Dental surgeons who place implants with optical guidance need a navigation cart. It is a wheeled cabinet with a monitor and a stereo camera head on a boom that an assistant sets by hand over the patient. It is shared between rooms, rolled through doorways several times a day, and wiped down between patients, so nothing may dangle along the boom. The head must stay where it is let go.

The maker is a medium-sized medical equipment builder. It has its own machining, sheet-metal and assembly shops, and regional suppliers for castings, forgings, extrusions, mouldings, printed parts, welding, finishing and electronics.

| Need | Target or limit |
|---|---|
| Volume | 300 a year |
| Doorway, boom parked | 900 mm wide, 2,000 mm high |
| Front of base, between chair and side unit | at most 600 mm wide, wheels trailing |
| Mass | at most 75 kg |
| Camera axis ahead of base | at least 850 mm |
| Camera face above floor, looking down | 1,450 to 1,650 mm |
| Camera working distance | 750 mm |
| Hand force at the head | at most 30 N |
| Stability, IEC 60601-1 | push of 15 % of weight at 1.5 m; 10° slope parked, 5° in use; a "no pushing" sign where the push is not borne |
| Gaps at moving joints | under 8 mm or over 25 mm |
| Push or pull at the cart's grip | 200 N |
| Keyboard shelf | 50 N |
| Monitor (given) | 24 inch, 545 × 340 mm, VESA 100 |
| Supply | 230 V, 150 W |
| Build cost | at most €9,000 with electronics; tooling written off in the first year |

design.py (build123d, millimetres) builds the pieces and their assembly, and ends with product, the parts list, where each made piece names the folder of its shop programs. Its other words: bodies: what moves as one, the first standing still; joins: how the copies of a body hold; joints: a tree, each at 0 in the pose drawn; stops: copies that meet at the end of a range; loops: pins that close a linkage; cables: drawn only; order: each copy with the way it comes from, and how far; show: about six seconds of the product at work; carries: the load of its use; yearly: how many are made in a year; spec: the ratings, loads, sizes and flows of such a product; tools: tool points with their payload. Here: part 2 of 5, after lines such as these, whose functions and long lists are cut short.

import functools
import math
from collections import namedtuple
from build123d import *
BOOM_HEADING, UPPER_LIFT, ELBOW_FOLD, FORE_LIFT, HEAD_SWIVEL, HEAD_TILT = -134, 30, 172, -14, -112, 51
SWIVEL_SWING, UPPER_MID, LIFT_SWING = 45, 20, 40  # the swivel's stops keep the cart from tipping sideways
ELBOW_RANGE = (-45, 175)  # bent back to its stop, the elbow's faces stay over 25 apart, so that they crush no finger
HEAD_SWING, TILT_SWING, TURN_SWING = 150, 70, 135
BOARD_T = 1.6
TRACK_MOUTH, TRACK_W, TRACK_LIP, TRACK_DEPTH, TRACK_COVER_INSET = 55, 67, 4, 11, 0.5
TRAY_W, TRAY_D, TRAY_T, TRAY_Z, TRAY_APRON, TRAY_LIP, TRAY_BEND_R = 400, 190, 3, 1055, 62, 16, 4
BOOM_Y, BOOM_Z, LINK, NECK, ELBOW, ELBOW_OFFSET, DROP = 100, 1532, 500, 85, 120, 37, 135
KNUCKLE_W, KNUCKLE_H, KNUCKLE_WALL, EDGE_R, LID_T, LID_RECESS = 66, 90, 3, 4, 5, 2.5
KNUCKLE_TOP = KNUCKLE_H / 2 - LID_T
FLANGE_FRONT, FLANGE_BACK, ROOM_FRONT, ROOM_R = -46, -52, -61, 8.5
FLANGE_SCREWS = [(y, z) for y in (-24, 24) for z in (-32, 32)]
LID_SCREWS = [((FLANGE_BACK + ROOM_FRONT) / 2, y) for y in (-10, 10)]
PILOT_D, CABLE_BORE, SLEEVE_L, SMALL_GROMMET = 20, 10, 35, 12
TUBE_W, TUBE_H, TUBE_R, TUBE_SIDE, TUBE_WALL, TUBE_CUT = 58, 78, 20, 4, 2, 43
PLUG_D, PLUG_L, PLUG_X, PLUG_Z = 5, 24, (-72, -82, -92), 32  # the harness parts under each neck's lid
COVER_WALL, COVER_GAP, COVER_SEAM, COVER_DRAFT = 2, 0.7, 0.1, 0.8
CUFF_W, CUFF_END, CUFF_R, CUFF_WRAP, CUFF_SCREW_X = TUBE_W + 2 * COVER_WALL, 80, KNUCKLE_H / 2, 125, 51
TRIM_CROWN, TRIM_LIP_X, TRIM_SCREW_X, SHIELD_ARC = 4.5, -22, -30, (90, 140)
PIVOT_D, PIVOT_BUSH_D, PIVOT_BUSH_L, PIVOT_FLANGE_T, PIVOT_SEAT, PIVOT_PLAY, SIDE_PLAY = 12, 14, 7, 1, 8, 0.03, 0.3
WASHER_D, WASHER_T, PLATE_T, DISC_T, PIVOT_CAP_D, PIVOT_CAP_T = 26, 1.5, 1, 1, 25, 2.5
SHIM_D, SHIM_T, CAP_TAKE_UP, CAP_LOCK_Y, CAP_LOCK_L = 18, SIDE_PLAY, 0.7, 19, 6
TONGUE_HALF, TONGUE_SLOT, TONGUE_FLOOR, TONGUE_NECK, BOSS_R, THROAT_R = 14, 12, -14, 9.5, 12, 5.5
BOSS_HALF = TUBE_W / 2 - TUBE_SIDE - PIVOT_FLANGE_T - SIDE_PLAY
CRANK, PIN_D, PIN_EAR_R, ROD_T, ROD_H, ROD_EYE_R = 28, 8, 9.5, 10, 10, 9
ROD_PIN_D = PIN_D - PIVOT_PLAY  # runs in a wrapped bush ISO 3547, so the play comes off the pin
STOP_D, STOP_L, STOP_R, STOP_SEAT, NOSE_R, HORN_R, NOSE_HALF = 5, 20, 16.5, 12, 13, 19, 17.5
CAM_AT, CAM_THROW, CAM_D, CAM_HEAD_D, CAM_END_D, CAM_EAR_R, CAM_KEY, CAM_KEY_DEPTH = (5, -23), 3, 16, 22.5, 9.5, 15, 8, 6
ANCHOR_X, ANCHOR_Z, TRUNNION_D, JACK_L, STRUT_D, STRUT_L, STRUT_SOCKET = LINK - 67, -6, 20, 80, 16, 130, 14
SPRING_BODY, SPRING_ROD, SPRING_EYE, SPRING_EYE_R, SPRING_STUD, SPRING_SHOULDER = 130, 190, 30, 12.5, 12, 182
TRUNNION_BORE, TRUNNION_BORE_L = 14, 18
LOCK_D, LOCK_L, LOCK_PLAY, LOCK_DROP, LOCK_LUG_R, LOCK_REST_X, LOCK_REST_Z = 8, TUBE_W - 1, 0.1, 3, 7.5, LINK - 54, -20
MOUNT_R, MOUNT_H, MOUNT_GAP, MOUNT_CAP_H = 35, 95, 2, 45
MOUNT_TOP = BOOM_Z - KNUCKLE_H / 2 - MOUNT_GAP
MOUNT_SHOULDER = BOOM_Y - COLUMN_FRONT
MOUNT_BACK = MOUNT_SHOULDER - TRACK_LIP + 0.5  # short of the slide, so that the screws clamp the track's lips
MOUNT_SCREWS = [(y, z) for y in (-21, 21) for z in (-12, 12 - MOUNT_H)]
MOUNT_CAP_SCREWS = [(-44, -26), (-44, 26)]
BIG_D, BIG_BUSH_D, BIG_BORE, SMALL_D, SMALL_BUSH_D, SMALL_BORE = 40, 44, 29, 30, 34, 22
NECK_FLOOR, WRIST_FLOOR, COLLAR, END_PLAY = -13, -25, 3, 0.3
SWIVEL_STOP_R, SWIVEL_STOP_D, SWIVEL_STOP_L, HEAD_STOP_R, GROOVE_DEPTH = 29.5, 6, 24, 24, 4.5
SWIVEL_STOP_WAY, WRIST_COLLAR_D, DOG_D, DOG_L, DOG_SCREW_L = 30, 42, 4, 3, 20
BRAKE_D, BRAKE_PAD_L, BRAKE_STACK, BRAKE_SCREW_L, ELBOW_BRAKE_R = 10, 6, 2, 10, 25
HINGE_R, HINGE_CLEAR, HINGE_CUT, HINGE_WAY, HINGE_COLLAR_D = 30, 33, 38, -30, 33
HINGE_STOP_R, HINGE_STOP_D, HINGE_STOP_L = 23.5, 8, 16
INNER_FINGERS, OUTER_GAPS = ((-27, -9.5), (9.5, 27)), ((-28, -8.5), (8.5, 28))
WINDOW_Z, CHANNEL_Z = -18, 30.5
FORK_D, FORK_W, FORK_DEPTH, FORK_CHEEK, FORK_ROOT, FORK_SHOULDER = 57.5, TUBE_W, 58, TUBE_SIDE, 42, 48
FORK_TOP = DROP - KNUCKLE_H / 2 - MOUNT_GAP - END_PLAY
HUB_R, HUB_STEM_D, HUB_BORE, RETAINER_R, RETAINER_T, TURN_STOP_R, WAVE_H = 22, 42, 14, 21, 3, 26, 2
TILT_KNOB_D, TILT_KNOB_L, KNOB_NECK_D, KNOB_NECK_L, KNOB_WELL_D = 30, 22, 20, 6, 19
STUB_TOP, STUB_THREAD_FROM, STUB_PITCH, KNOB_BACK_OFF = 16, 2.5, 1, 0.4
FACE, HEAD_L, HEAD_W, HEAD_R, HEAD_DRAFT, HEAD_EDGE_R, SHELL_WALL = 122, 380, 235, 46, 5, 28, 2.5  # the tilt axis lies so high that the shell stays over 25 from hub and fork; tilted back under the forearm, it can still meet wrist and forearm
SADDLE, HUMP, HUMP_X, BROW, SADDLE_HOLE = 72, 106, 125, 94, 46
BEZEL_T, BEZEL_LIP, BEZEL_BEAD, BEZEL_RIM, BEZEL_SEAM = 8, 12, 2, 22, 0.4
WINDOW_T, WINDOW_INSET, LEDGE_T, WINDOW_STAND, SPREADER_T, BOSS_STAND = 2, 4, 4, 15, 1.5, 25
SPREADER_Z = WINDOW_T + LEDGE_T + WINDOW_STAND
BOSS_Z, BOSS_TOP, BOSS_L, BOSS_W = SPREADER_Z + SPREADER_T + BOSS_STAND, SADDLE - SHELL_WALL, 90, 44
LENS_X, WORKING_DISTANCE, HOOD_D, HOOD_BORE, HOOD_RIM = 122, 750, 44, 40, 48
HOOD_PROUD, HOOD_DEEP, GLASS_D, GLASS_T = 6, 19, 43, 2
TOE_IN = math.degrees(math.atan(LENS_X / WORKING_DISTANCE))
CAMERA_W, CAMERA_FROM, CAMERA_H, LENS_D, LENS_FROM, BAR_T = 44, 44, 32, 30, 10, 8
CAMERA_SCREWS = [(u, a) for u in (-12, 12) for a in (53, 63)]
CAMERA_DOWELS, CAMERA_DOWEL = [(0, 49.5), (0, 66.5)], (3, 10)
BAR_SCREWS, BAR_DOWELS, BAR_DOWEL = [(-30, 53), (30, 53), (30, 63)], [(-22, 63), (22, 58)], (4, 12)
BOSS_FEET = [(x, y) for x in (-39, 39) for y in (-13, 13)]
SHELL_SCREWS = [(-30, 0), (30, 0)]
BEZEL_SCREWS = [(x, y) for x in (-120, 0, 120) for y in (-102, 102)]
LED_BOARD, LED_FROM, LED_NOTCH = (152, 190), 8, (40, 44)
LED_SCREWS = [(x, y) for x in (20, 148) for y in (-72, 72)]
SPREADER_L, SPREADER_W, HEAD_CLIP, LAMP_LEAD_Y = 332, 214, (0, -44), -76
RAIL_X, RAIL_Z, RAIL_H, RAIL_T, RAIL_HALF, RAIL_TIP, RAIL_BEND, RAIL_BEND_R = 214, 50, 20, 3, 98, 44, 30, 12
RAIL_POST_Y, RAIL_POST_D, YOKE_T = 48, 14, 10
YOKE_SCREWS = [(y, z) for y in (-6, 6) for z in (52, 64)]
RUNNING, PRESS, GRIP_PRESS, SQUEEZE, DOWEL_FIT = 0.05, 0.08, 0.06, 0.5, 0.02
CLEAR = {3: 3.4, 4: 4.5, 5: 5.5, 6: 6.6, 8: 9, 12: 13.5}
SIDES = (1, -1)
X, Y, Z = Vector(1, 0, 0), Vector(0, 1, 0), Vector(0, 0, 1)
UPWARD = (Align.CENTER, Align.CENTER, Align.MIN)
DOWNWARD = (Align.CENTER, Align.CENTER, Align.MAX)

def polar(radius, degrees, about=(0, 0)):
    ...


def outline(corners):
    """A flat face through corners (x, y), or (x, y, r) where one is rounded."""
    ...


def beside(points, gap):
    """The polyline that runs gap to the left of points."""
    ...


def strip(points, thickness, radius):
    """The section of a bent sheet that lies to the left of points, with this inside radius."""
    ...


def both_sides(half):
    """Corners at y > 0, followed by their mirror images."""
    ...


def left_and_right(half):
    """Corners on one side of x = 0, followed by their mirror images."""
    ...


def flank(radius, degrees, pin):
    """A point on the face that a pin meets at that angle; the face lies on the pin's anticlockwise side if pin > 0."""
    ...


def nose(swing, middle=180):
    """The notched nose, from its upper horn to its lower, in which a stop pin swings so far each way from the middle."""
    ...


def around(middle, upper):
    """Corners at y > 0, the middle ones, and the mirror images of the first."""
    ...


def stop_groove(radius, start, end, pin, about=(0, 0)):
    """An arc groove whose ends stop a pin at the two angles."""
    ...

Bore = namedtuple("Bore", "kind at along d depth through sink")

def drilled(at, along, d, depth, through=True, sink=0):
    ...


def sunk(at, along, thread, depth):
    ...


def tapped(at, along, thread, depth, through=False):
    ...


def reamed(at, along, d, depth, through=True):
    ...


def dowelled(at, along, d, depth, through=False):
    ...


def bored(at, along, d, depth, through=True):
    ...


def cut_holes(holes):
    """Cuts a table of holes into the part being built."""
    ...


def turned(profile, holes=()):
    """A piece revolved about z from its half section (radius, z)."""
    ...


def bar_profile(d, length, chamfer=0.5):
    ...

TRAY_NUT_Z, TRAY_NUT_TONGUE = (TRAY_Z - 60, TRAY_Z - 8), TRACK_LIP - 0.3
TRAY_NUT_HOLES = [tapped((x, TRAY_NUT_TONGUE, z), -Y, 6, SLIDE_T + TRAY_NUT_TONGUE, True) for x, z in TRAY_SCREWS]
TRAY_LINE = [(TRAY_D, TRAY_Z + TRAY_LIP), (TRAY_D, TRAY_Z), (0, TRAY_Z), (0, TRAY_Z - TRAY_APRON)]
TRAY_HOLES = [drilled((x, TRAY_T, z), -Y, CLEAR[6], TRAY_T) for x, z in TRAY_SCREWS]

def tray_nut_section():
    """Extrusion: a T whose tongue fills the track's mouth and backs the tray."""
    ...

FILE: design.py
def make_tray_nut():
    with BuildPart() as part:
        with BuildSketch(Plane.XY.offset(TRAY_NUT_Z[0])):
            add(tray_nut_section())
        extrude(amount=TRAY_NUT_Z[1] - TRAY_NUT_Z[0])
        cut_holes(TRAY_NUT_HOLES)
    return part.part


def make_tray():
    with BuildPart() as part:
        with BuildSketch(Plane.YZ):
            add(strip(TRAY_LINE, TRAY_T, TRAY_BEND_R))
        extrude(amount=TRAY_W / 2, both=True)
        with BuildSketch(Plane.XZ):  # the apron narrows toward its lower edge
            for s in SIDES:
                add(outline([(s * 70, TRAY_Z - TRAY_APRON), (s * TRAY_W / 2, TRAY_Z - TRAY_APRON), (s * TRAY_W / 2, TRAY_Z - 22)]))
        extrude(amount=-TRAY_T, mode=Mode.SUBTRACT)
        fillet([e for e in part.edges().filter_by(Axis.Y) if abs(e.center().Z - TRAY_Z) > 10], 8)
        cut_holes(TRAY_HOLES)
    return part.part


# ---------------------------------------------------------------- boom mount

MOUNT_BORE = bored((0, 0, 0), -Z, BIG_BUSH_D, MOUNT_H)
MOUNT_BACK_HOLES = [tapped((MOUNT_BACK, y, z), X, 6, 12, True) for y, z in MOUNT_SCREWS]
MOUNT_CAP_HOLES = [tapped((x, y, -MOUNT_H), Z, 4, 10) for x, y in MOUNT_CAP_SCREWS]
MOUNT_BRAKE_HOLES = [tapped((0, -s * MOUNT_R, z - MOUNT_H / 2), s * Y, 12, 10) for s in SIDES for z in (-15, 15)]  # opposed pairs; their cores go on into the bore, and guide the brake pads


@functools.cache
def mount_section():
    """Extrusion: the socket, with a tongue that passes the track's mouth. +x points away from the column."""
    tongue = TRACK_MOUTH / 2 - 0.4
    with BuildSketch() as section:
        add(outline(both_sides([(MOUNT_BACK, tongue, 1), (MOUNT_SHOULDER, tongue), (MOUNT_SHOULDER, MOUNT_R, 2), (MOUNT_R, MOUNT_R, MOUNT_R)])))
        add(outline(both_sides([(MOUNT_BACK + 12, 27, 2), (-35, 16, 3)])), mode=Mode.SUBTRACT)
        Circle(BIG_BUSH_D / 2 - 0.4, mode=Mode.SUBTRACT)
    return section.sketch


def make_boom_mount():
    with BuildPart() as part:
        with BuildSketch():
            add(mount_section())
        extrude(amount=-MOUNT_H)
        extrude(stop_groove(SWIVEL_STOP_R, SWIVEL_STOP_WAY - SWIVEL_SWING, SWIVEL_STOP_WAY + SWIVEL_SWING, SWIVEL_STOP_D), amount=GROOVE_DEPTH, dir=-Z, mode=Mode.SUBTRACT)
        cut_holes([MOUNT_BORE, *MOUNT_BRAKE_HOLES, *MOUNT_BACK_HOLES, *MOUNT_CAP_HOLES])
    return part.part


BRAKE_PAD = bar_profile(BRAKE_D, BRAKE_PAD_L, 0.3)


def make_brake_pad():
    return turned(BRAKE_PAD)


def make_mount_cap():
    """Hides the cables on their way from the column into the spindle."""
    with BuildPart() as part:
        for inset, mode in ((0, Mode.ADD), (2.5, Mode.SUBTRACT)):
            r = MOUNT_R - inset
            with BuildPart(mode=mode) as cup:
                with BuildSketch():
                    add(outline(both_sides([(MOUNT_SHOULDER + 0.5, r), (r, r, r)])))
                extrude(amount=inset - MOUNT_CAP_H)
                fillet([e for e in cup.edges().group_by(Axis.Z)[0] if e.center().X > MOUNT_SHOULDER + 1], 22 - inset)
        with BuildSketch():
            with Locations(MOUNT_CAP_SCREWS):
                Rectangle(12, 14)
        extrude(amount=-4)
        with Locations([(x, y, -4) for x, y in MOUNT_CAP_SCREWS]):
            Cylinder(4.2, MOUNT_CAP_H, align=DOWNWARD, mode=Mode.SUBTRACT)
        cut_holes([drilled((x, y, -4), Z, CLEAR[4], 4) for x, y in MOUNT_CAP_SCREWS])
    return part.part


# ---------------------------------------------------------------- knuckles
# Each is built round its lift pivot: the link leaves toward +x, the pivot's axis is y.

def pivot_taps(seats):
    return [tapped(h.at + h.along * h.depth, h.along, 6, BOSS_HALF - h.depth - TONGUE_SLOT / 2, True) for h in seats]


PIVOT_SEATS = [bored((0, s * BOSS_HALF, 0), -s * Y, PIVOT_D, PIVOT_SEAT + CAP_TAKE_UP, False) for s in SIDES]
PIVOT_TAPS = pivot_taps(PIVOT_SEATS)
CAP_LOCK_HOLES = [tapped((0, s * CAP_LOCK_Y, BOSS_R), -Z, 4, BOSS_R - PIVOT_D / 2, True) for s in SIDES]
CRANK_HOLE = dowelled((0, -TONGUE_HALF, CRANK), Y, ROD_PIN_D, 2 * TONGUE_HALF, True)
CAM_HOLES = [reamed((CAM_AT[0], y, CAM_AT[1]), -Y, d, TONGUE_HALF - TONGUE_SLOT / 2)._replace(sink=0) for y, d in ((TONGUE_HALF, CAM_HEAD_D), (-TONGUE_SLOT / 2, CAM_END_D))]
LIFT_STOP_HOLES = [dowelled((-STOP_R, s * BOSS_HALF, 0), -s * Y, STOP_D, STOP_SEAT) for s in SIDES]
TRIM_TAPS = [tapped((TRIM_SCREW_X, s * BOSS_HALF, 0), -s * Y, 3, 10) for s in SIDES]
BRACKET_SCREW_HOLES = [sunk((FLANGE_FRONT, y, z), -X, 6, FLANGE_FRONT - FLANGE_BACK) for y, z in FLANGE_SCREWS]
BRACKET_CABLE_HOLE = drilled((FLANGE_BACK - 2, 0, 0), X, CABLE_BORE, TONGUE_FLOOR - FLANGE_BACK + 2, sink=CABLE_BORE + 2)


def make_lift_bracket():
    """The tongue that a link's tube straddles: the rod's pin above the pivot, the balance cam below, and the cables between them in its slot."""
    root = [(FLANGE_FRONT - 1, TONGUE_NECK + THROAT_R), (FLANGE_FRONT, TONGUE_NECK + THROAT_R), (FLANGE_FRONT, TONGUE_NECK, THROAT_R)]
    top, (x, z) = CRANK + PIN_EAR_R, CAM_AT
    ears = [(-27, TONGUE_NECK, 11), (-5, top, PIN_EAR_R), (PIN_EAR_R, top, PIN_EAR_R), (BOSS_R + 1, 0, 30),
            (x + CAM_EAR_R, z + 10, CAM_EAR_R), (x + CAM_EAR_R, z - CAM_EAR_R, CAM_EAR_R), (x - 9, z - CAM_EAR_R, CAM_EAR_R), (-27, -TONGUE_NECK, 11)]
    with BuildPart() as part:
        with BuildSketch(Plane.YZ.offset(FLANGE_BACK)):
            RectangleRounded(KNUCKLE_W, KNUCKLE_H, EDGE_R)
        extrude(amount=FLANGE_FRONT - FLANGE_BACK)
        with BuildSketch(Plane.YZ.offset(FLANGE_BACK)):
            Circle((PILOT_D - 0.1) / 2)
        extrude(amount=-2)
        with BuildSketch(Plane.XZ):
            add(outline(around(ears, root)))
        extrude(amount=TONGUE_HALF, both=True)
        with BuildSketch(Plane.XZ):
            add(outline(both_sides([*root, (-12, TONGUE_NECK, 11), (-4, BOSS_R, 11), (BOSS_R, BOSS_R, BOSS_R)])))
        extrude(amount=BOSS_HALF, both=True)
        with Locations((TONGUE_FLOOR, 0, 0)):
            Box(KNUCKLE_H, TONGUE_SLOT, KNUCKLE_H, align=(Align.MIN, Align.CENTER, Align.CENTER), mode=Mode.SUBTRACT)
        cut_holes([*PIVOT_SEATS, CRANK_HOLE, *CAM_HOLES, *LIFT_STOP_HOLES, *TRIM_TAPS, *BRACKET_SCREW_HOLES, BRACKET_CABLE_HOLE])
        cut_holes(PIVOT_TAPS + CAP_LOCK_HOLES)
    return part.part


CAM_SHOULDER, CAM_END = -TONGUE_SLOT / 2, 0.5 - TONGUE_HALF
CAM_NECK = TONGUE_SLOT / 2 + 0.3
CAM_CLAMP_HOLE = tapped((0, 0, CAM_END), Z, 6, 12)
CAM_KEY_HOLE = drilled((0, 0, TONGUE_HALF), -Z, CAM_KEY + 0.2, CAM_KEY_DEPTH + 3, False)


def make_balance_cam():
    """Carries the gas spring's eye. A quarter turn with a hexagon key either way sets the spring's lever between 20 and 26; the clamp screw then draws its shoulder against the tongue."""
    with BuildPart() as part:
        for x, d, low, high in ((0, CAM_END_D, CAM_END, CAM_SHOULDER), (-CAM_THROW, CAM_D, CAM_SHOULDER, CAM_NECK), (0, CAM_HEAD_D, CAM_NECK, TONGUE_HALF)):
            with Locations((x, 0, low)):
                Cylinder((d - RUNNING) / 2, high - low, align=UPWARD)
        with BuildSketch(Plane.XY.offset(TONGUE_HALF)):
            RegularPolygon(CAM_KEY / 2 + 0.05, 6, major_radius=False)
        extrude(amount=-CAM_KEY_DEPTH, mode=Mode.SUBTRACT)
        cut_holes([CAM_CLAMP_HOLE, CAM_KEY_HOLE])
        with Locations((0, 0, TONGUE_HALF - CAM_KEY_HOLE.depth)):  # the drill's point
            Cone(0, CAM_KEY_HOLE.d / 2, 1.5, align=DOWNWARD, mode=Mode.SUBTRACT)
    return part.part


TRIM_IN, CUFF_IN = CUFF_W / 2 + 0.5, CUFF_R - COVER_WALL
TRIM_SIDE, TRIM_TOP = TRIM_IN + COVER_WALL + 0.2, KNUCKLE_W / 2 + TRIM_CROWN
TRIM_HOLE = sunk((TRIM_SCREW_X, BOSS_HALF + 3, 0), -Y, 3, 3)
CUFF_HOLE = drilled((CUFF_SCREW_X, CUFF_W / 2, 0), -Y, CLEAR[3], COVER_WALL)


def trim_crown(r, foot, top):
    with BuildPart() as crown:
        with BuildSketch():
            add(outline([(0, foot), (r, foot), (17, top, 40), (0, top)]))
        revolve(axis=Axis.Y)
    return crown.part


def trim_body():
    """The trim's outside, with the crown over the pivot's cap."""
    with BuildPart() as body:
        with BuildSketch(Plane.XZ.offset(-COVER_SEAM)):
            add(outline(both_sides([(FLANGE_FRONT, CUFF_R), (CUFF_R, CUFF_R, CUFF_R)])))
        extrude(amount=TRIM_SIDE, dir=Y, taper=COVER_DRAFT)
        with BuildSketch(Plane.YZ):
            RectangleRounded(2 * TRIM_SIDE, KNUCKLE_H, EDGE_R)
        extrude(amount=KNUCKLE_H, both=True, mode=Mode.INTERSECT)
        add(trim_crown(CUFF_R - EDGE_R, TRIM_SIDE, TRIM_TOP))
    return body.part


def make_trim():
    """Half of the knuckle's round nose. Whatever the link's angle, its lips and shields leave no gap over 5 round the cuff, so no finger gets in."""
    shield, root, under, over = CUFF_IN - COVER_GAP, COVER_WALL + 0.3, CUFF_R - COVER_WALL - 0.4, CUFF_R + 1
    lip = [(FLANGE_FRONT - 1, under), (FLANGE_FRONT - 1, over), (TRIM_LIP_X - 0.5, over), (TRIM_LIP_X - 6, 36.3), (TRIM_LIP_X - 8.5, 36.3), (TRIM_LIP_X - 5, under)]
    with BuildPart() as part:
        with BuildSketch(Plane.XZ.offset(-TRIM_IN)):  # lips and shields
            for s in SIDES:
                add(outline([(x, s * z) for x, z in lip[::-s]]))
            for start in (SHIELD_ARC[0], -SHIELD_ARC[1]):
                SlotArc(Edge.make_circle(shield - root / 2, Plane.XY, start + 1.5, start + SHIELD_ARC[1] - SHIELD_ARC[0] - 1.5), root)
        extrude(amount=TRIM_IN, taper=COVER_DRAFT)
        with Locations((0, TRIM_IN, 0)):  # cheek
            Box(2 * KNUCKLE_H, KNUCKLE_W, 2 * KNUCKLE_H, align=(Align.CENTER, Align.MIN, Align.CENTER))
        add(trim_body(), mode=Mode.INTERSECT)
        add(trim_crown(shield - root - 1, TRIM_IN, TRIM_TOP - COVER_WALL), mode=Mode.SUBTRACT)
        with Locations(Plane(origin=(TRIM_SCREW_X, BOSS_HALF, 0), z_dir=Y)):
            Cone(4.8, 5.2, KNUCKLE_W / 2 + 1.5 - BOSS_HALF, align=UPWARD)
        with Locations(Plane(origin=TRIM_HOLE.at, z_dir=Y)):  # the screw's well
            Cone(3.5, 3.8, TRIM_TOP - TRIM_HOLE.at.Y, align=UPWARD, mode=Mode.SUBTRACT)
        cut_holes([TRIM_HOLE])
    return part.part


CUFF_LEAN = CUFF_W / 2 * math.tan(math.radians(COVER_DRAFT))


def cuff_drum(r):
    """A drum about the pivot, of that radius at the cuff's side."""
    with BuildPart() as drum:
        with Locations(Plane.ZX):
            Cone(r + CUFF_LEAN, r, CUFF_W / 2, align=UPWARD)
    return drum.part


def cuff_collar(wall):
    """Half of the tube's shape, larger by the wall."""
    top = TUBE_H / 2 + 0.2 + wall
    with BuildPart() as collar:
        with BuildSketch(Plane.YZ):
            add(outline(both_sides([(TUBE_W / 2 + wall, top, TUBE_R + wall), (0, top + CUFF_LEAN)])))
        extrude(amount=CUFF_END + 1)
        add(cuff_drum(CUFF_END), mode=Mode.INTERSECT)
    return collar.part


def cuff_hood(middle):
    """The outside of the hood that wraps back round the pivot, for a link that swings about that angle."""
    with BuildPart() as hood:
        with BuildSketch(Plane.XZ):
            Circle(CUFF_R + CUFF_LEAN)
            add(outline([(0, 0), *(polar(2 * CUFF_R, a - middle) for a in (CUFF_WRAP, 180, -CUFF_WRAP))]), mode=Mode.SUBTRACT)
        extrude(amount=CUFF_W / 2, dir=Y, taper=COVER_DRAFT)
    return hood.part


def cuff(middle):
    """Half of the collar on a tube's end."""
    with BuildPart() as part:
        add([cuff_hood(middle), cuff_collar(COVER_WALL)])
        add([cuff_drum(CUFF_IN), cuff_collar(0)], mode=Mode.SUBTRACT)
        split(bisect_by=Plane.ZX.offset(COVER_SEAM))
        cut_holes([CUFF_HOLE])
    return part.part


def make_left_cuff():
    return cuff(UPPER_MID)


def make_right_cuff():
    with BuildPart() as part:
        add(make_left_cuff().mirror(Plane.XZ))
    return part.part


def make_forearm_cuff():
    return cuff(0)


FRONT_WALL = FLANGE_BACK - ROOM_FRONT
KNUCKLE_FRONT_HOLES = [drilled((FLANGE_BACK, 0, 0), -X, PILOT_D, FRONT_WALL, sink=PILOT_D + 1), *(tapped((FLANGE_BACK, y, z), -X, 6, 12) for y, z in FLANGE_SCREWS)]
KNUCKLE_LID_HOLES = [tapped((x, y, KNUCKLE_TOP), -Z, 3, 9) for x, y in LID_SCREWS]
LID_HOLES = [sunk((x, y, KNUCKLE_H / 2), -Z, 3, LID_T) for x, y in LID_SCREWS]
NECK_BORE = bored((-NECK, 0, NECK_FLOOR), -Z, BIG_D, KNUCKLE_H / 2 + NECK_FLOOR)
NECK_STOP_HOLE = dowelled((*polar(SWIVEL_STOP_R, SWIVEL_STOP_WAY, (-NECK, 0)), -KNUCKLE_H / 2), Z, SWIVEL_STOP_D, SWIVEL_STOP_L - 6)
WRIST_BORE = bored((-NECK, 0, WRIST_FLOOR), -Z, SMALL_D, KNUCKLE_H / 2 + WRIST_FLOOR)
WRIST_STOP_HOLE = dowelled((-HEAD_STOP_R - NECK, 0, -KNUCKLE_H / 2), Z, STOP_D, STOP_L - 6)
DOG_Z = (WRIST_FLOOR - KNUCKLE_H / 2) / 2
WRIST_DOG_HOLES = [tapped((-NECK, s * KNUCKLE_W / 2, DOG_Z), -s * Y, 6, (KNUCKLE_W - SMALL_D) / 2, True) for s in SIDES]
KNUCKLE_FLOOR = KNUCKLE_WALL - KNUCKLE_H / 2


def neck_plan():
    r = KNUCKLE_W / 2
    return outline(both_sides([(FLANGE_BACK, r), (-NECK - r, r, r)]))


def neck_room(inset=0):
    r = KNUCKLE_W / 2 - KNUCKLE_WALL - inset
    return outline(both_sides([(ROOM_FRONT - inset, r, ROOM_R - inset), (-NECK - r, r, r)]))


def knuckle_body(plan):
    with BuildPart() as body:
        with BuildSketch(Plane.XY.offset(-KNUCKLE_H / 2)):
            add(plan)
        extrude(amount=KNUCKLE_H - LID_T)
        fillet([e for e in body.edges().group_by(Axis.Z)[0] if e.center().X < FLANGE_BACK - 1], EDGE_R)
    return body.part


def neck(bore, holes):
    """A knuckle for a spindle that points down."""
    with BuildPart() as part:
        add(knuckle_body(neck_plan()))
        with BuildSketch(Plane.XY.offset(bore.at.Z)):
            add(neck_room())
        extrude(amount=KNUCKLE_H, mode=Mode.SUBTRACT)
        cut_holes([bore, *KNUCKLE_FRONT_HOLES, *KNUCKLE_LID_HOLES])
        cut_holes(holes)
    return part.part


def make_swivel_neck():
    return neck(NECK_BORE, [NECK_STOP_HOLE])


def make_wrist_neck():
    return neck(WRIST_BORE, [WRIST_STOP_HOLE, *WRIST_DOG_HOLES])


def knuckle_lid(plan, room, lip, square_at=None):
    """A lid with rounded edges, a recess for the cables and a lip that drops into the knuckle."""
    with BuildPart() as part:
        with BuildSketch(Plane.XY.offset(KNUCKLE_TOP)):
            add(plan)
        extrude(amount=LID_T)
        fillet([e for e in part.edges().group_by(Axis.Z)[-1] if e.center().X < FLANGE_BACK - 1], EDGE_R)
        if square_at:
            split(bisect_by=Plane.YZ.offset(square_at))
        with BuildSketch(Plane.XY.offset(KNUCKLE_TOP)):
            add(lip)
        extrude(amount=-2)
        with BuildSketch(Plane.XY.offset(KNUCKLE_TOP + LID_RECESS)):
            add(room)
        extrude(amount=-LID_T, mode=Mode.SUBTRACT)
        cut_holes(LID_HOLES)
    return part.part


PLUG_HOLES = [drilled((x, 1.5, PLUG_Z), -Y, PLUG_D, 3) for x in PLUG_X]


def make_neck_lid():
    """A rib holds the harness's three plugs, which lift out with the lid."""
    with BuildPart() as part:
        add(knuckle_lid(neck_plan(), neck_room(2), neck_room(0.3)))
        with BuildSketch(Plane.XZ):
            front, back, top = PLUG_X[0] + PLUG_D, PLUG_X[-1] - PLUG_D, KNUCKLE_TOP + LID_RECESS
            add(outline([(front, top), (back, top), (back, PLUG_Z - PLUG_D, PLUG_D), (front, PLUG_Z - PLUG_D, PLUG_D)]))
        extrude(amount=PLUG_HOLES[0].depth / 2, both=True)
        cut_holes(PLUG_HOLES)
    return part.part


def hinge(side):
    return -ELBOW, side * ELBOW_OFFSET


def elbow_plan(side):
    """Side 1 is the outer half, -1 the inner. The end is cut away so that the elbow also bends backward."""
    r, (x, y) = KNUCKLE_W / 2, hinge(side)
    lean = math.tan(math.radians(HINGE_CUT))
    with BuildSketch() as plan:
        add(outline([(FLANGE_BACK, side * r), (FLANGE_BACK, -side * r), (x + (ELBOW_OFFSET + r) * lean, -side * r, 20), (x + (ELBOW_OFFSET - r) * lean, side * r)]))
        with Locations(Pos(x, y) * Rot(0, 0, 180)):
            Circle(HINGE_R)
        fillet([v for v in plan.vertices() if abs(math.dist((v.X, v.Y), (x, y)) - HINGE_R) < 0.01 and abs(v.Y - y) > 1], ROOM_R)
    return plan.sketch


def elbow_room(side, inset=0):
    t, r = KNUCKLE_WALL + inset, ROOM_R - inset
    w, back = KNUCKLE_W / 2 - t, HINGE_CLEAR + t - ELBOW
    lean, shift = math.tan(math.radians(HINGE_CUT)), t / math.cos(math.radians(HINGE_CUT)) - ELBOW
    front, slope = ROOM_FRONT - inset, lambda x: side * (ELBOW_OFFSET - (x - shift) / lean)
    return outline([(front, side * w, r), (front, slope(front), r), (back, slope(back), r), (back, side * w, r)])


def elbow_channel():
    with BuildSketch() as channel:
        with Locations(polar(24, HINGE_WAY, hinge(1))):
            SlotCenterToCenter(48, 13, rotation=HINGE_WAY)
    return channel.sketch


def elbow_half(side, gaps):
    with BuildPart() as half:
        add(knuckle_body(elbow_plan(side)))
        with BuildSketch(Plane.XY.offset(KNUCKLE_FLOOR)):
            add(elbow_room(side))
        extrude(amount=KNUCKLE_H, mode=Mode.SUBTRACT)
        for low, high in gaps:
            with Locations((HINGE_CLEAR - ELBOW, 0, low)):
                Box(3 * HINGE_R, 200, high - low, align=(Align.MAX, Align.CENTER, Align.MIN), mode=Mode.SUBTRACT)
        cut_holes(KNUCKLE_FRONT_HOLES + KNUCKLE_LID_HOLES)
    return half.part


INNER_TOP, HINGE_STOP = INNER_FINGERS[1][1], HINGE_WAY + 180
INNER_BORE = bored((*hinge(-1), INNER_TOP), -Z, SMALL_D, 2 * INNER_TOP)
INNER_WAY = Vector(polar(1, -HINGE_WAY))
INNER_LOCK_HOLE = tapped(Vector(*hinge(-1), WINDOW_Z) - INNER_WAY * HINGE_R, INNER_WAY, 12, HINGE_R - SMALL_D / 2 + 1, True)
INNER_CABLE_HOLE = drilled(INNER_LOCK_HOLE.at, INNER_WAY, CABLE_BORE, HINGE_R + 47)
OUTER_BORE = bored((*hinge(1), -KNUCKLE_H / 2), Z, SMALL_BUSH_D, KNUCKLE_H / 2 + OUTER_GAPS[1][0])
OUTER_COLLAR_D = HINGE_COLLAR_D + 1
OUTER_STOP_HOLE = dowelled((*polar(HINGE_STOP_R, HINGE_STOP, hinge(1)), KNUCKLE_TOP), -Z, HINGE_STOP_D, KNUCKLE_TOP - OUTER_GAPS[1][1], True)
OUTER_BRAKE_HOLE = tapped((*polar(ELBOW_BRAKE_R, HINGE_WAY, hinge(1)), -KNUCKLE_H / 2), Z, 12, 13)  # its core goes on through the finger, and guides the brake pad
OUTER_TIE_HOLES = [tapped((ROOM_FRONT - 11.5, KNUCKLE_W / 2, s * 20), -Y, 4, KNUCKLE_WALL, True) for s in SIDES]  # for two screws, to which the harness is tied


def make_inner_elbow():
    """Two fingers that hold the spindle; the cables reach it through the lower one."""
    (a, b), (c, d) = INNER_FINGERS
    with BuildPart() as part:
        add(elbow_half(-1, [(-KNUCKLE_H, a), (b, c), (d, KNUCKLE_H)]))
        with BuildSketch(Plane.XY.offset(INNER_TOP)):
            add(stop_groove(HINGE_STOP_R, *(HINGE_STOP + angle - 180 for angle in ELBOW_RANGE), HINGE_STOP_D, hinge(-1)))
        extrude(amount=-GROOVE_DEPTH, mode=Mode.SUBTRACT)
        cut_holes([INNER_BORE, INNER_CABLE_HOLE])
        cut_holes([INNER_LOCK_HOLE])
    return part.part


def make_outer_elbow():
    """Three fingers: the lower two carry bushes, the top one leads the cables on."""
    with BuildPart() as part:
        add(elbow_half(1, OUTER_GAPS))
        with BuildSketch(Plane.XY.offset(CHANNEL_Z)):
            add(elbow_channel())
        extrude(amount=KNUCKLE_H, mode=Mode.SUBTRACT)
        with Locations((*hinge(1), INNER_TOP)):
            Cylinder(OUTER_COLLAR_D / 2, KNUCKLE_H, align=UPWARD, mode=Mode.SUBTRACT)
        cut_holes([OUTER_BORE, OUTER_STOP_HOLE, OUTER_BRAKE_HOLE, *OUTER_TIE_HOLES])
    return part.part

def make_inner_lid():
    return knuckle_lid(elbow_plan(-1), elbow_room(-1, 2), elbow_room(-1, 0.3), HINGE_CLEAR - ELBOW)


def make_outer_lid():
    with BuildSketch() as room:
        add([elbow_room(1, 2), elbow_channel()])
        with Locations(hinge(1)):
            Circle(OUTER_COLLAR_D / 2)
    return knuckle_lid(elbow_plan(1), room.sketch, elbow_room(1, 0.3))


def spindle_profile(d, bore, end, groove, groove_d, groove_w, shank, collar):
    """A hollow spindle from its plain end, with a DIN 471 groove at that level, by way of the shank to its collar (radius, face)."""
    on, run, (rim, face) = math.copysign(1, collar[1] - end), (d - RUNNING) / 2, collar
    head, edge = face + on * COLLAR, groove - on * groove_w
    journal = [(run - 1, end), (run, end + on), (run, edge), (groove_d / 2, edge), (groove_d / 2, groove), (run, groove)]
    return [(bore / 2 + 1, end), *journal, *shank, (rim, face), (rim, head), (bore / 2 + 1, head), (bore / 2, head - on), (bore / 2, end + on)]


SHOULDER_RING_Z = MOUNT_TOP - MOUNT_H - MOUNT_GAP - END_PLAY - BOOM_Z
SHOULDER_SEAT = [((BIG_D - RUNNING) / 2, -KNUCKLE_H / 2), ((BIG_D + PRESS) / 2, 1 - KNUCKLE_H / 2), ((BIG_D + PRESS) / 2, NECK_FLOOR)]
SHOULDER_SPINDLE = spindle_profile(BIG_D, BIG_BORE, SHOULDER_RING_Z - 5.5, SHOULDER_RING_Z, 37.5, 1.85, SHOULDER_SEAT, (BIG_D / 2 + COLLAR, NECK_FLOOR))
FORK_SEAT = FORK_ROOT - MOUNT_GAP - DROP
WRIST_SPINDLE = spindle_profile(SMALL_D, SMALL_BORE, WRIST_FLOOR + 5, WRIST_FLOOR, 28.6, 1.6, [((SMALL_D - RUNNING) / 2, FORK_SEAT)], (WRIST_COLLAR_D / 2, FORK_SEAT))
SPINDLE_DOG_HOLES = [drilled((0, s * SMALL_D / 2, DOG_Z), -s * Y, DOG_D + 0.1, (SMALL_D - SMALL_BORE) / 2) for s in SIDES]
ELBOW_SPINDLE = [(0, -44), (SMALL_D / 2 - 1, -44), ((SMALL_D - RUNNING) / 2, -43), ((SMALL_D - RUNNING) / 2, INNER_TOP), (HINGE_COLLAR_D / 2, INNER_TOP), (HINGE_COLLAR_D / 2, INNER_TOP + 2), (SMALL_BORE / 2 + 1, INNER_TOP + 2), (SMALL_BORE / 2, INNER_TOP + 1), (SMALL_BORE / 2, -32), (0, -32)]
SPINDLE_WINDOW = drilled((SMALL_D / 2, 0, WINDOW_Z), -X, CABLE_BORE + 1, 8)


def make_shoulder_spindle():
    return turned(SHOULDER_SPINDLE)


def make_wrist_spindle():
    """The head hangs on its solid collar. Two dog screws hold it in the neck, and a circlip on top backs them up."""
    return turned(WRIST_SPINDLE, SPINDLE_DOG_HOLES)


def make_elbow_spindle():
    """The cables enter by the window and leave at the top."""
    return turned(ELBOW_SPINDLE, [SPINDLE_WINDOW])


# ---------------------------------------------------------------- links

TUBE_PIVOT_HOLES = [reamed((x, TUBE_W / 2, 0), -Y, PIVOT_BUSH_D, TUBE_W) for x in (0, LINK)]
TUBE_TRUNNION_HOLE = reamed((ANCHOR_X, TUBE_W / 2, ANCHOR_Z), -Y, TRUNNION_D, TUBE_W)  # under the cuff
TUBE_REST_HOLE = drilled((LOCK_REST_X, TUBE_W / 2, LOCK_REST_Z), -Y, LOCK_D + LOCK_PLAY, TUBE_W)  # keeps the lock pin, under the cuff
TUBE_CUFF_HOLES = [tapped((x, s * TUBE_W / 2, 0), -s * Y, 3, TUBE_SIDE, True) for x in (CUFF_SCREW_X, LINK - CUFF_SCREW_X) for s in SIDES]


@functools.cache
def tube_section():
    """Extrusion: thin all round, but for the two sides that carry pivots and trunnion."""
    with BuildSketch() as section:
        RectangleRounded(TUBE_W, TUBE_H, TUBE_R)
        with BuildSketch(mode=Mode.SUBTRACT) as hollow:
            RectangleRounded(TUBE_W - 2 * TUBE_WALL, TUBE_H - 2 * TUBE_WALL, TUBE_R - TUBE_WALL)
            Rectangle(TUBE_W - 2 * TUBE_SIDE, TUBE_H, mode=Mode.INTERSECT)
            fillet([v for v in hollow.vertices() if abs(v.X) > TUBE_W / 2 - TUBE_SIDE - 0.01], 4)
    return section.sketch


def lock_holes(lift):
    """The holes of tube and rod, above the trunnion, that line up when the link is parked at that angle."""
    (z, x), d = polar(CRANK, lift), LOCK_D + LOCK_PLAY
    return drilled((ANCHOR_X, TUBE_W / 2, z - LOCK_DROP), -Y, d, TUBE_W), drilled((ANCHOR_X - x, -LOCK_DROP, ROD_T), -Z, d, ROD_T)


UPPER_TUBE_LOCK, UPPER_ROD_LOCK = lock_holes(UPPER_LIFT)
FORE_TUBE_LOCK, FORE_ROD_LOCK = lock_holes(FORE_LIFT)


def link_body(root_nose, lock):
    """Each end is cut back to two cheeks; in the notches of those at the root work the two stop pins."""
    cut_back = [(TUBE_CUT, TUBE_H / 2 + 2), (TUBE_CUT, NOSE_HALF, 6.5)]
    tip = [(LINK - c[0], *c[1:]) for c in both_sides([*cut_back, (-14, NOSE_HALF, 12)])]
    with BuildPart() as part:
        with BuildSketch(Plane.YZ.offset(-20)):
            add(tube_section())
        extrude(amount=LINK + 40)
        with BuildSketch(Plane.XZ):
            add(outline(around(root_nose, cut_back) + tip[::-1]))
        extrude(amount=TUBE_W, both=True, mode=Mode.INTERSECT)
        cut_holes([*TUBE_PIVOT_HOLES, TUBE_TRUNNION_HOLE, lock, TUBE_REST_HOLE, *TUBE_CUFF_HOLES])
    return part.part


def make_link_tube():
    return link_body([*nose(LIFT_SWING, 180 - UPPER_MID), (-11, -NOSE_HALF, 4)], UPPER_TUBE_LOCK)


def make_forearm_tube():
    return link_body(around(nose(LIFT_SWING), [(-8, NOSE_HALF, 4)]), FORE_TUBE_LOCK)


ROD_HOLES = [Bore("ream", Vector(x, 0, ROD_T), -Z, PIN_D + 2, ROD_T, True, 0) for x in (0, LINK)]


def link_rod(lock):
    """The second side of a link's parallelogram, with a lug for the lock pin."""
    with BuildPart() as part:
        with BuildSketch() as sketch:
            with Locations((LINK / 2, 0)):
                Rectangle(LINK, ROD_H)
            with Locations((0, 0), (LINK, 0)):
                Circle(ROD_EYE_R)
            with Locations((lock.at.X, lock.at.Y)):
                Circle(LOCK_LUG_R)
            fillet([v for v in sketch.vertices() if abs(abs(v.Y) - ROD_H / 2) < 0.01], 6)
        extrude(amount=ROD_T)
        cut_holes([*ROD_HOLES, lock])
    return part.part


def make_parallel_rod():
    return link_rod(UPPER_ROD_LOCK)


def make_forearm_rod():
    return link_rod(FORE_ROD_LOCK)


LOCK_PROFILE = bar_profile(LOCK_D, LOCK_L, 1)
LOCK_PULL_HOLE = tapped((0, 0, LOCK_L), -Z, 4, 8)


def make_lock_pin():
    """Pushed through tube and rod, it holds the parked link against its whole gas spring: while the spring is loaded, and whenever the head or the
    forearm is off. In use it rests in the tube's lower hole, shut in by the cuff; a screw in its thread draws it."""
    return turned(LOCK_PROFILE, [LOCK_PULL_HOLE])


TRUNNION_HALF = TUBE_W / 2 - 0.2
TRUNNION_HOLES = [tapped((-TRUNNION_D / 2, 0, 0), X, 8, TRUNNION_D, True)]
TRUNNION_PROFILE = [(r, z - TRUNNION_HALF) for r, z in bar_profile(TRUNNION_D - RUNNING, 2 * TRUNNION_HALF)]
TRUNNION_END_HOLES = [drilled((0, 0, s * TRUNNION_HALF), -s * Z, TRUNNION_BORE, TRUNNION_BORE_L, False) for s in SIDES]


def make_trunnion():
    """Lies across the tube. The gas spring goes in slack; the jack screw, turned through the trunnion from the tube's open end, then loads it.
    With the link locked and its outer knuckle off, the screw lets it off again."""
    return turned(TRUNNION_PROFILE, TRUNNION_HOLES + TRUNNION_END_HOLES)


STRUT_PROFILE = bar_profile(STRUT_D, STRUT_L)
STRUT_HOLES = [drilled((0, 0, 0), Z, 8.2, STRUT_SOCKET, False, sink=13), tapped((0, 0, STRUT_L), -Z, 8, SPRING_STUD + 3)]


def make_spring_strut():
    """Screwed onto the gas spring's stud; the jack screw's tip finds its socket by a funnel, and pushes on the floor."""
    return turned(STRUT_PROFILE, STRUT_HOLES)


def spring_body(rod_d, d):
    """Along z from the trunnion's axis."""
    stud, end, bore = SPRING_SHOULDER - SPRING_STUD, SPRING_SHOULDER + SPRING_BODY, rod_d / 2 + 0.05
    return turned([(0, stud), (4, stud), (4, SPRING_SHOULDER), (d / 2, SPRING_SHOULDER, 3), (d / 2, end, 2), (bore, end), (bore, SPRING_SHOULDER + 8), (0, SPRING_SHOULDER + 8)])


def spring_rod(rod_d):
    with BuildPart() as part:
        with BuildSketch(Plane.XZ):
            Circle(SPRING_EYE_R)
            Rectangle(SPRING_EYE, rod_d + 2, align=(Align.MIN, Align.CENTER))
            Circle(CAM_D / 2, mode=Mode.SUBTRACT)
        extrude(amount=TONGUE_SLOT / 2 - 0.3, both=True)
        with BuildSketch(Plane.YZ.offset(SPRING_EYE)):
            Circle(rod_d / 2)
        extrude(amount=SPRING_ROD - SPRING_EYE)
    return part.part


CAP_REACH = TUBE_W / 2 - BOSS_HALF + PIVOT_SEAT
CAP_UNDER = WASHER_T + PLATE_T + DISC_T
CAP_TOP, CAP_PIN_R = CAP_UNDER + PIVOT_CAP_T, (PIVOT_D - PIVOT_PLAY) / 2
PIVOT_CAP = [(CLEAR[6] / 2, -CAP_REACH), (PIVOT_D / 2 - 0.5, -CAP_REACH), (CAP_PIN_R, 0.5 - CAP_REACH), (CAP_PIN_R, CAP_UNDER), (PIVOT_CAP_D / 2, CAP_UNDER),
             (PIVOT_CAP_D / 2, CAP_TOP - 1), (PIVOT_CAP_D / 2 - 1, CAP_TOP), (6.72, CAP_TOP), (CLEAR[6] / 2, CAP_TOP - 6.72 + CLEAR[6] / 2)]


def make_pivot_cap():
    """A stub pin, z = 0 at the tube's side. At a link's root it stands off the floor of its seat: its screw sets the squeeze of the disc spring
    under its head and takes up wear, and a set screw locks it there. The others are screwed home."""
    return turned(PIVOT_CAP)


def make_pressure_plate():
    """Lies between disc spring and friction washer. Its ear sits on the stop pin, so no drag reaches spring, cap or knob."""
    with BuildPart() as part:
        with BuildSketch():
            Circle(WASHER_D / 2)
            with Locations((-STOP_R / 2, 0)):
                SlotCenterToCenter(STOP_R, 2 * STOP_D)
            Circle(PIVOT_BUSH_D / 2 + 0.15, mode=Mode.SUBTRACT)
            with Locations((-STOP_R, 0)):
                Circle(STOP_D / 2 + 0.1, mode=Mode.SUBTRACT)
        extrude(amount=PLATE_T)
    return part.part


# ---------------------------------------------------------------- drop fork and tilt hub, built round the tilt axis

FORK_BORE = bored((0, 0, FORK_TOP), -Z, SMALL_BUSH_D, FORK_TOP - FORK_ROOT)
FORK_PIVOT_HOLE = reamed((0, FORK_W / 2, 0), -Y, PIVOT_BUSH_D, FORK_W)
FORK_DRAG_HOLE = tapped((-FORK_D / 2, 0, (FORK_TOP + FORK_ROOT) / 2), X, 6, (FORK_D - SMALL_BUSH_D) / 2, True)
HUB_HALF = BOSS_HALF


def make_drop_fork():
    with BuildPart() as part:
        with BuildSketch(Plane.XY.offset(-20)):
            RectangleRounded(FORK_DEPTH, FORK_W, 15)
        extrude(amount=FORK_SHOULDER + 20)
        with BuildSketch(Plane.XZ):
            cheek = around(nose(TILT_SWING), [(FORK_TOP, FORK_DEPTH / 2 + 1), (FORK_ROOT - 4, FORK_DEPTH / 2 + 1), (12, 21, 6.5)])
            add(outline([(c[1], c[0], *c[2:]) for c in cheek]))
        extrude(amount=FORK_W, both=True, mode=Mode.INTERSECT)
        with Locations((0, 0, FORK_ROOT)):
            Box(2 * FORK_D, FORK_W - 2 * FORK_CHEEK, 2 * FORK_ROOT, align=DOWNWARD, mode=Mode.SUBTRACT)
        with BuildSketch(Plane.XY.offset(FORK_SHOULDER)):
            Circle(FORK_D / 2)
        extrude(amount=FORK_TOP - FORK_SHOULDER)
        with BuildSketch(Plane.XY.offset(FORK_TOP)):
            add(stop_groove(HEAD_STOP_R, -HEAD_SWING, HEAD_SWING, STOP_D))
        extrude(amount=-GROOVE_DEPTH, mode=Mode.SUBTRACT)
        cut_holes([FORK_BORE, FORK_PIVOT_HOLE, FORK_DRAG_HOLE])
    return part.part


HUB_SHOULDER, HUB_END, HUB_SLOT_Z = BOSS_TOP + MOUNT_GAP - FACE, BOSS_Z - MOUNT_GAP - WAVE_H - FACE, -8
HUB_SEATS = [bored((0, s * HUB_HALF, 0), -s * Y, PIVOT_D, PIVOT_SEAT, False) for s in SIDES]
HUB_TAPS = pivot_taps(HUB_SEATS)
HUB_STOP_HOLES = [dowelled((0, s * HUB_HALF, -STOP_R), -s * Y, STOP_D, STOP_SEAT) for s in SIDES]
HUB_CABLE_HOLE = drilled((0, 0, HUB_END), Z, CABLE_BORE, HUB_SLOT_Z - HUB_END, sink=HUB_BORE)
HUB_END_HOLES = [tapped((*polar(10.5, a), HUB_END), Z, 4, 10) for a in (0, 120, 240)]


def make_tilt_hub():
    """The cables drop through its slot and down its stem, on which the head turns."""
    with BuildPart() as part:
        with BuildSketch(Plane.XZ):
            add(outline([(-HUB_R, -HUB_R - 2), (HUB_R, -HUB_R - 2), (HUB_R, HUB_R, HUB_R), (-HUB_R, HUB_R, HUB_R)]))
        extrude(amount=HUB_HALF, both=True)
        stem, spigot = HUB_STEM_D / 2, (SMALL_D - RUNNING) / 2
        add(turned([(0, -HUB_R), (stem, -HUB_R), (stem, HUB_SHOULDER), (spigot, HUB_SHOULDER), (spigot, HUB_END + 0.5), (spigot - 0.5, HUB_END), (0, HUB_END)]))
        with Locations((0, 0, HUB_SLOT_Z)):
            Box(3 * HUB_R, TONGUE_SLOT, 2 * HUB_R, align=UPWARD, mode=Mode.SUBTRACT)
        cut_holes([*HUB_SEATS, *HUB_STOP_HOLES, HUB_CABLE_HOLE, *HUB_END_HOLES])
        cut_holes(HUB_TAPS)
    return part.part


TILT_STUB = [*PIVOT_CAP[:3], (CAP_PIN_R, STUB_TOP - 0.8), (CAP_PIN_R - 0.8, STUB_TOP), (CLEAR[6] / 2, STUB_TOP)]
KNOB_FOOT = CAP_UNDER + SHIM_T
KNOB_FLOOR = STUB_TOP - KNOB_BACK_OFF - KNOB_FOOT
TILT_KNOB = [(PIVOT_D / 2 + 0.2, 0), (KNOB_NECK_D / 2 - 0.5, 0), (KNOB_NECK_D / 2, 0.5), (KNOB_NECK_D / 2, KNOB_NECK_L), (TILT_KNOB_D / 2 - 1, KNOB_NECK_L), (TILT_KNOB_D / 2, KNOB_NECK_L + 1),
             (TILT_KNOB_D / 2, TILT_KNOB_L - 1), (TILT_KNOB_D / 2 - 1, TILT_KNOB_L), (KNOB_WELL_D / 2 + 0.5, TILT_KNOB_L), (KNOB_WELL_D / 2, TILT_KNOB_L - 0.5),
             (KNOB_WELL_D / 2, KNOB_FLOOR), (PIVOT_D / 2, KNOB_FLOOR), (PIVOT_D / 2, 0.2)]


def make_tilt_stub():
    """The head's pivot on the knob's side, z = 0 at the fork's cheek. A locked screw holds it home in the hub; its outer end has the knob's fine thread."""
    return turned(TILT_STUB)


def make_tilt_knob():
    """A knurled nut that sets the squeeze on one cheek and carries nothing. Turned back, it meets the washer on the stub's end while the disc spring still presses."""
    return turned(TILT_KNOB)


RETAINER_HOLES = [drilled((h.at.X, h.at.Y, -RETAINER_T), Z, CLEAR[4], RETAINER_T) for h in HUB_END_HOLES]


def make_head_retainer():
    """Holds the head on the hub's stem; its tab ends the head's turn."""
    with BuildPart() as part:
        with BuildSketch():
            Circle(RETAINER_R)
            add(outline(both_sides([flank(15, 180 - TURN_SWING, -STOP_D), flank(TURN_STOP_R + 3, 180 - TURN_SWING, -STOP_D), (TURN_STOP_R + 5, 7, 12)])))
            Circle(SMALL_GROMMET / 2, mode=Mode.SUBTRACT)
        extrude(amount=-RETAINER_T)
        cut_holes(RETAINER_HOLES)
    return part.part


# ---------------------------------------------------------------- camera head, built on its face, the handle toward +x

def head_plan(inset):
    with BuildSketch() as plan:
        RectangleRounded(HEAD_L - 2 * inset, HEAD_W - 2 * inset, HEAD_R - inset)
    return plan.sketch


@functools.cache
def head_body(inset):
    """Two humps over the cameras and a saddle between them; with the wall as inset, the hollow."""
    crest = [(HEAD_L / 2 + 10, BROW), (HUMP_X, HUMP), (62, SADDLE)]
    crest = beside(left_and_right(crest), inset)
    radii = (70 - inset, 75 + inset, 75 + inset, 70 - inset)
    with BuildPart() as body:
        for z in (BEZEL_T, HUMP + 4):
            with BuildSketch(Plane.XY.offset(z)):
                add(head_plan(inset + (z - BEZEL_T) * math.tan(math.radians(HEAD_DRAFT))))
        loft(ruled=True)
        with BuildSketch(Plane.XZ):
            add(outline([(crest[0][0], 0), crest[0], *((*p, r) for p, r in zip(crest[1:], radii)), crest[-1], (crest[-1][0], 0)]))
        extrude(amount=HEAD_W, both=True, mode=Mode.INTERSECT)
        rim = [e for e in body.edges() if min(v.Z for v in e.vertices()) > SADDLE - 10 and not (e.geom_type == GeomType.LINE and abs(e.center().Y) < 1 and abs(e.center().X) < HEAD_L / 2 - 20)]
        fillet(rim, HEAD_EDGE_R - inset)
    return body.part


SHELL_HUB_HOLE = drilled((0, 0, SADDLE), -Z, SADDLE_HOLE, SHELL_WALL)
SHELL_SCREW_HOLES = [drilled((x, y, SADDLE), -Z, CLEAR[4], SHELL_WALL) for x, y in SHELL_SCREWS]
SHELL_POST_HOLES = [drilled((HEAD_L / 2, s * RAIL_POST_Y, RAIL_Z), -X, RAIL_POST_D + 1, 10) for s in SIDES]
SHELL_VENT_HOLES = [drilled((x, s * HEAD_W / 2, 32), -s * Y, 5, 7) for s in SIDES for x in range(-36, 37, 9)]


def make_head_shell():
    with BuildPart() as part:
        add(head_body(0))
        add(head_body(SHELL_WALL), mode=Mode.SUBTRACT)
        cut_holes([SHELL_HUB_HOLE, *SHELL_SCREW_HOLES, *SHELL_POST_HOLES, *SHELL_VENT_HOLES])
    return part.part


BEZEL_HOLES = [drilled((x, y, WINDOW_T), Z, CLEAR[3], LEDGE_T) for x, y in BEZEL_SCREWS]


def make_bezel():
    """The bead round the face: its lip enters the shell, with a seam between them, and the window lies flush in its front, on a ledge."""
    with BuildPart() as part:
        extrude(head_plan(-BEZEL_BEAD), amount=BEZEL_T - BEZEL_SEAM)
        fillet(part.edges().group_by(Axis.Z)[0], EDGE_R)
        extrude(head_plan(SHELL_WALL + 1), amount=BEZEL_LIP)
        extrude(head_plan(WINDOW_INSET - BEZEL_SEAM), amount=WINDOW_T, mode=Mode.SUBTRACT)
        with BuildSketch(Plane.XY.offset(WINDOW_T + LEDGE_T)):
            add(head_plan(SHELL_WALL + 6))
        extrude(amount=BEZEL_LIP, mode=Mode.SUBTRACT)
        extrude(head_plan(BEZEL_RIM), amount=BEZEL_LIP, mode=Mode.SUBTRACT)
        cut_holes(BEZEL_HOLES)
    return part.part


def make_window():
    """Opal, to spread the lamps' light."""
    with BuildPart() as part:
        with BuildSketch():
            add(head_plan(WINDOW_INSET))
            with Locations([(s * LENS_X, 0) for s in SIDES]):
                Circle(HOOD_D / 2 + 0.15, mode=Mode.SUBTRACT)
            with Locations(BEZEL_SCREWS):
                Circle(2, mode=Mode.SUBTRACT)
        extrude(amount=WINDOW_T)
    return part.part


GLASS_SEAT = GLASS_T + 0.5 - HOOD_PROUD
HOOD_PROFILE = [(GLASS_D / 2 + 0.1, -HOOD_PROUD), (HOOD_RIM / 2 - 0.5, -HOOD_PROUD), (HOOD_RIM / 2, 0.5 - HOOD_PROUD), (HOOD_RIM / 2, 0), (HOOD_D / 2, 0), (HOOD_D / 2, HOOD_DEEP - 0.5),
                (HOOD_D / 2 - 0.5, HOOD_DEEP), (HOOD_BORE / 2, HOOD_DEEP), (HOOD_BORE / 2, GLASS_SEAT), (GLASS_D / 2 + 0.1, GLASS_SEAT)]


def make_lens_hood():
    """Keeps the lamps' light out of the lens; a cover glass, bedded in silicone, seals its mouth. z = 0 at the window's face."""
    return turned(HOOD_PROFILE)


SPREADER_TOP = SPREADER_Z + SPREADER_T
SPREADER_WINDOW_HOLES = [drilled((x, y, SPREADER_Z), Z, 4.2, SPREADER_T) for x, y in BEZEL_SCREWS]
SPREADER_LAMP_HOLES = [drilled((s * x, y, SPREADER_Z), Z, 4.2, SPREADER_T) for s in SIDES for x, y in LED_SCREWS]
SPREADER_CLIP_HOLE = drilled((*HEAD_CLIP, SPREADER_TOP), -Z, 4.2, SPREADER_T)
SPREADER_NUT_HOLES = [*SPREADER_WINDOW_HOLES, *SPREADER_LAMP_HOLES, SPREADER_CLIP_HOLE]
SPREADER_BOSS_HOLES = [drilled((x, y, SPREADER_Z), Z, CLEAR[4], SPREADER_T) for x, y in BOSS_FEET]
SPREADER_LEAD_HOLE = drilled((0, LAMP_LEAD_Y, SPREADER_TOP), -Z, SMALL_GROMMET, SPREADER_T)


def make_heat_spreader():
    """Carries lamp boards, window and bezel on clinch nuts."""
    with BuildPart() as part:
        with BuildSketch(Plane.XY.offset(SPREADER_Z)):
            RectangleRounded(SPREADER_L, SPREADER_W, 30)
            with Locations([(s * LENS_X, 0) for s in SIDES]):
                Circle(HOOD_D / 2, mode=Mode.SUBTRACT)
        extrude(amount=SPREADER_T)
        cut_holes([*SPREADER_NUT_HOLES, *SPREADER_BOSS_HOLES, SPREADER_LEAD_HOLE])
    return part.part


LED_OUTLINE = both_sides([(LED_FROM + LED_NOTCH[0], LED_NOTCH[1] / 2, 3), (LED_FROM, LED_NOTCH[1] / 2, 2), (LED_FROM, LED_BOARD[1] / 2, 2), (LED_FROM + LED_BOARD[0], LED_BOARD[1] / 2, 25)])


def make_lamp_board():
    with BuildPart() as part:
        with BuildSketch():
            add(outline(LED_OUTLINE))
            with Locations((LENS_X, 0)):
                Circle(HOOD_D / 2 + 1, mode=Mode.SUBTRACT)
            with Locations(LED_SCREWS):
                Circle(1.6, mode=Mode.SUBTRACT)
        extrude(amount=BOARD_T)
    return part.part


BOSS_BORE = bored((0, 0, BOSS_TOP), -Z, SMALL_BUSH_D, BOSS_TOP - BOSS_Z)
BOSS_SHELL_HOLES = [tapped((x, y, BOSS_TOP), -Z, 4, 8) for x, y in SHELL_SCREWS]
BOSS_FOOT_HOLES = [tapped((x, y, BOSS_Z), Z, 4, 8) for x, y in BOSS_FEET]
BOSS_STOP_HOLE = dowelled((-TURN_STOP_R, 0, BOSS_Z), Z, STOP_D, STOP_L - 8)
BOSS_YOKE_HOLES = [tapped((BOSS_L / 2, y, z), -X, 4, 8) for y, z in YOKE_SCREWS]
BOSS_BAR_HOLES = [tapped((x, BOSS_W / 2, z), -Y, 4, 9) for x, z in BAR_SCREWS]
BOSS_DOWEL_HOLES = [reamed((x, BOSS_W / 2, z), -Y, BAR_DOWEL[0] + DOWEL_FIT, 6, False) for x, z in BAR_DOWELS]


def make_head_boss():
    """Turns on the hub's stem; carries shell, camera bar, spreader and the handle's yoke."""
    with BuildPart() as part:
        with BuildSketch(Plane.XY.offset(BOSS_Z)):
            RectangleRounded(BOSS_L, BOSS_W, 4)
        extrude(amount=BOSS_TOP - BOSS_Z)
        cut_holes([BOSS_BORE, BOSS_STOP_HOLE, *BOSS_SHELL_HOLES, *BOSS_FOOT_HOLES, *BOSS_BAR_HOLES, *BOSS_DOWEL_HOLES, *BOSS_YOKE_HOLES])
    return part.part


CAMERA_PLACES = [Pos(s * LENS_X, 0, 0) * Rot(0, s * TOE_IN, 0) for s in SIDES]
BAR_BACK = BOSS_W / 2 + BAR_T
BAR_CAMERA_HOLES = [drilled((p * Pos(u, BAR_BACK, a)).position, -Y, CLEAR[3], BAR_T) for p in CAMERA_PLACES for u, a in CAMERA_SCREWS]
BAR_BOSS_HOLES = [drilled((x, BAR_BACK, z), -Y, CLEAR[4], BAR_T) for x, z in BAR_SCREWS]
BAR_CAMERA_DOWELS = [dowelled((p * Pos(u, BAR_BACK, a)).position, -Y, CAMERA_DOWEL[0], BAR_T, True) for p in CAMERA_PLACES for u, a in CAMERA_DOWELS]
BAR_BOSS_DOWELS = [dowelled((x, BAR_BACK, z), -Y, BAR_DOWEL[0], BAR_T, True) for x, z in BAR_DOWELS]
BAR_HOLES = [*BAR_CAMERA_HOLES, *BAR_BOSS_HOLES, *BAR_CAMERA_DOWELS, *BAR_BOSS_DOWELS]


def make_camera_bar():
    """One stiff bar for both cameras, milled flat; two dowels aim each, and two more fix the bar on the boss."""
    half = [(50, BOSS_Z - 1, 8), (100, BOSS_Z - 4, 8), (152, BOSS_Z - 4, 4), (152, BOSS_TOP + 1, 4), (100, BOSS_TOP + 1, 8), (80, BOSS_TOP - 1.5, 8)]
    with BuildPart() as part:
        with BuildSketch(Plane.XZ.offset(-BAR_BACK)):
            add(outline(left_and_right(half)))
        extrude(amount=BAR_T)
        cut_holes(BAR_HOLES)
    return part.part


RAIL_HOLES = [drilled((RAIL_X + RAIL_T, s * RAIL_POST_Y, RAIL_Z), -X, CLEAR[6], RAIL_T) for s in SIDES]
RAIL_KNEE = (RAIL_X + RAIL_T, RAIL_HALF)
RAIL_LINE = both_sides([polar(RAIL_TIP, 90 + RAIL_BEND, RAIL_KNEE), RAIL_KNEE])[::-1]
YOKE_FRONT = BOSS_L / 2 + YOKE_T
RAIL_POST_L = RAIL_X - YOKE_FRONT
YOKE_BOSS_HOLES = [drilled((YOKE_FRONT, y, z), -X, CLEAR[4], YOKE_T) for y, z in YOKE_SCREWS]
YOKE_POST_HOLES = [drilled((BOSS_L / 2, s * RAIL_POST_Y, RAIL_Z), X, CLEAR[6], YOKE_T) for s in SIDES]


def make_handle_yoke():
    """Passes under the camera bar, so that the hand's force reaches the boss and leaves the cameras' aim alone."""
    top, notch, edge = BOSS_TOP - 1.5, BOSS_Z - 2.5, RAIL_POST_Y + 11
    half = [(BOSS_W / 2 - 3, top, 2), (BOSS_W / 2 - 3, notch, 3), (BAR_BACK + 8, notch, 3), (BAR_BACK + 8, RAIL_Z + 11, 4), (edge, RAIL_Z + 11, 8), (edge, RAIL_Z - 12, 8), (edge - 19, SPREADER_TOP + 3, 8)]
    with BuildPart() as part:
        with BuildSketch(Plane.YZ.offset(BOSS_L / 2)):
            add(outline(left_and_right(half)))
        extrude(amount=YOKE_T)
        cut_holes(YOKE_BOSS_HOLES + YOKE_POST_HOLES)
    return part.part
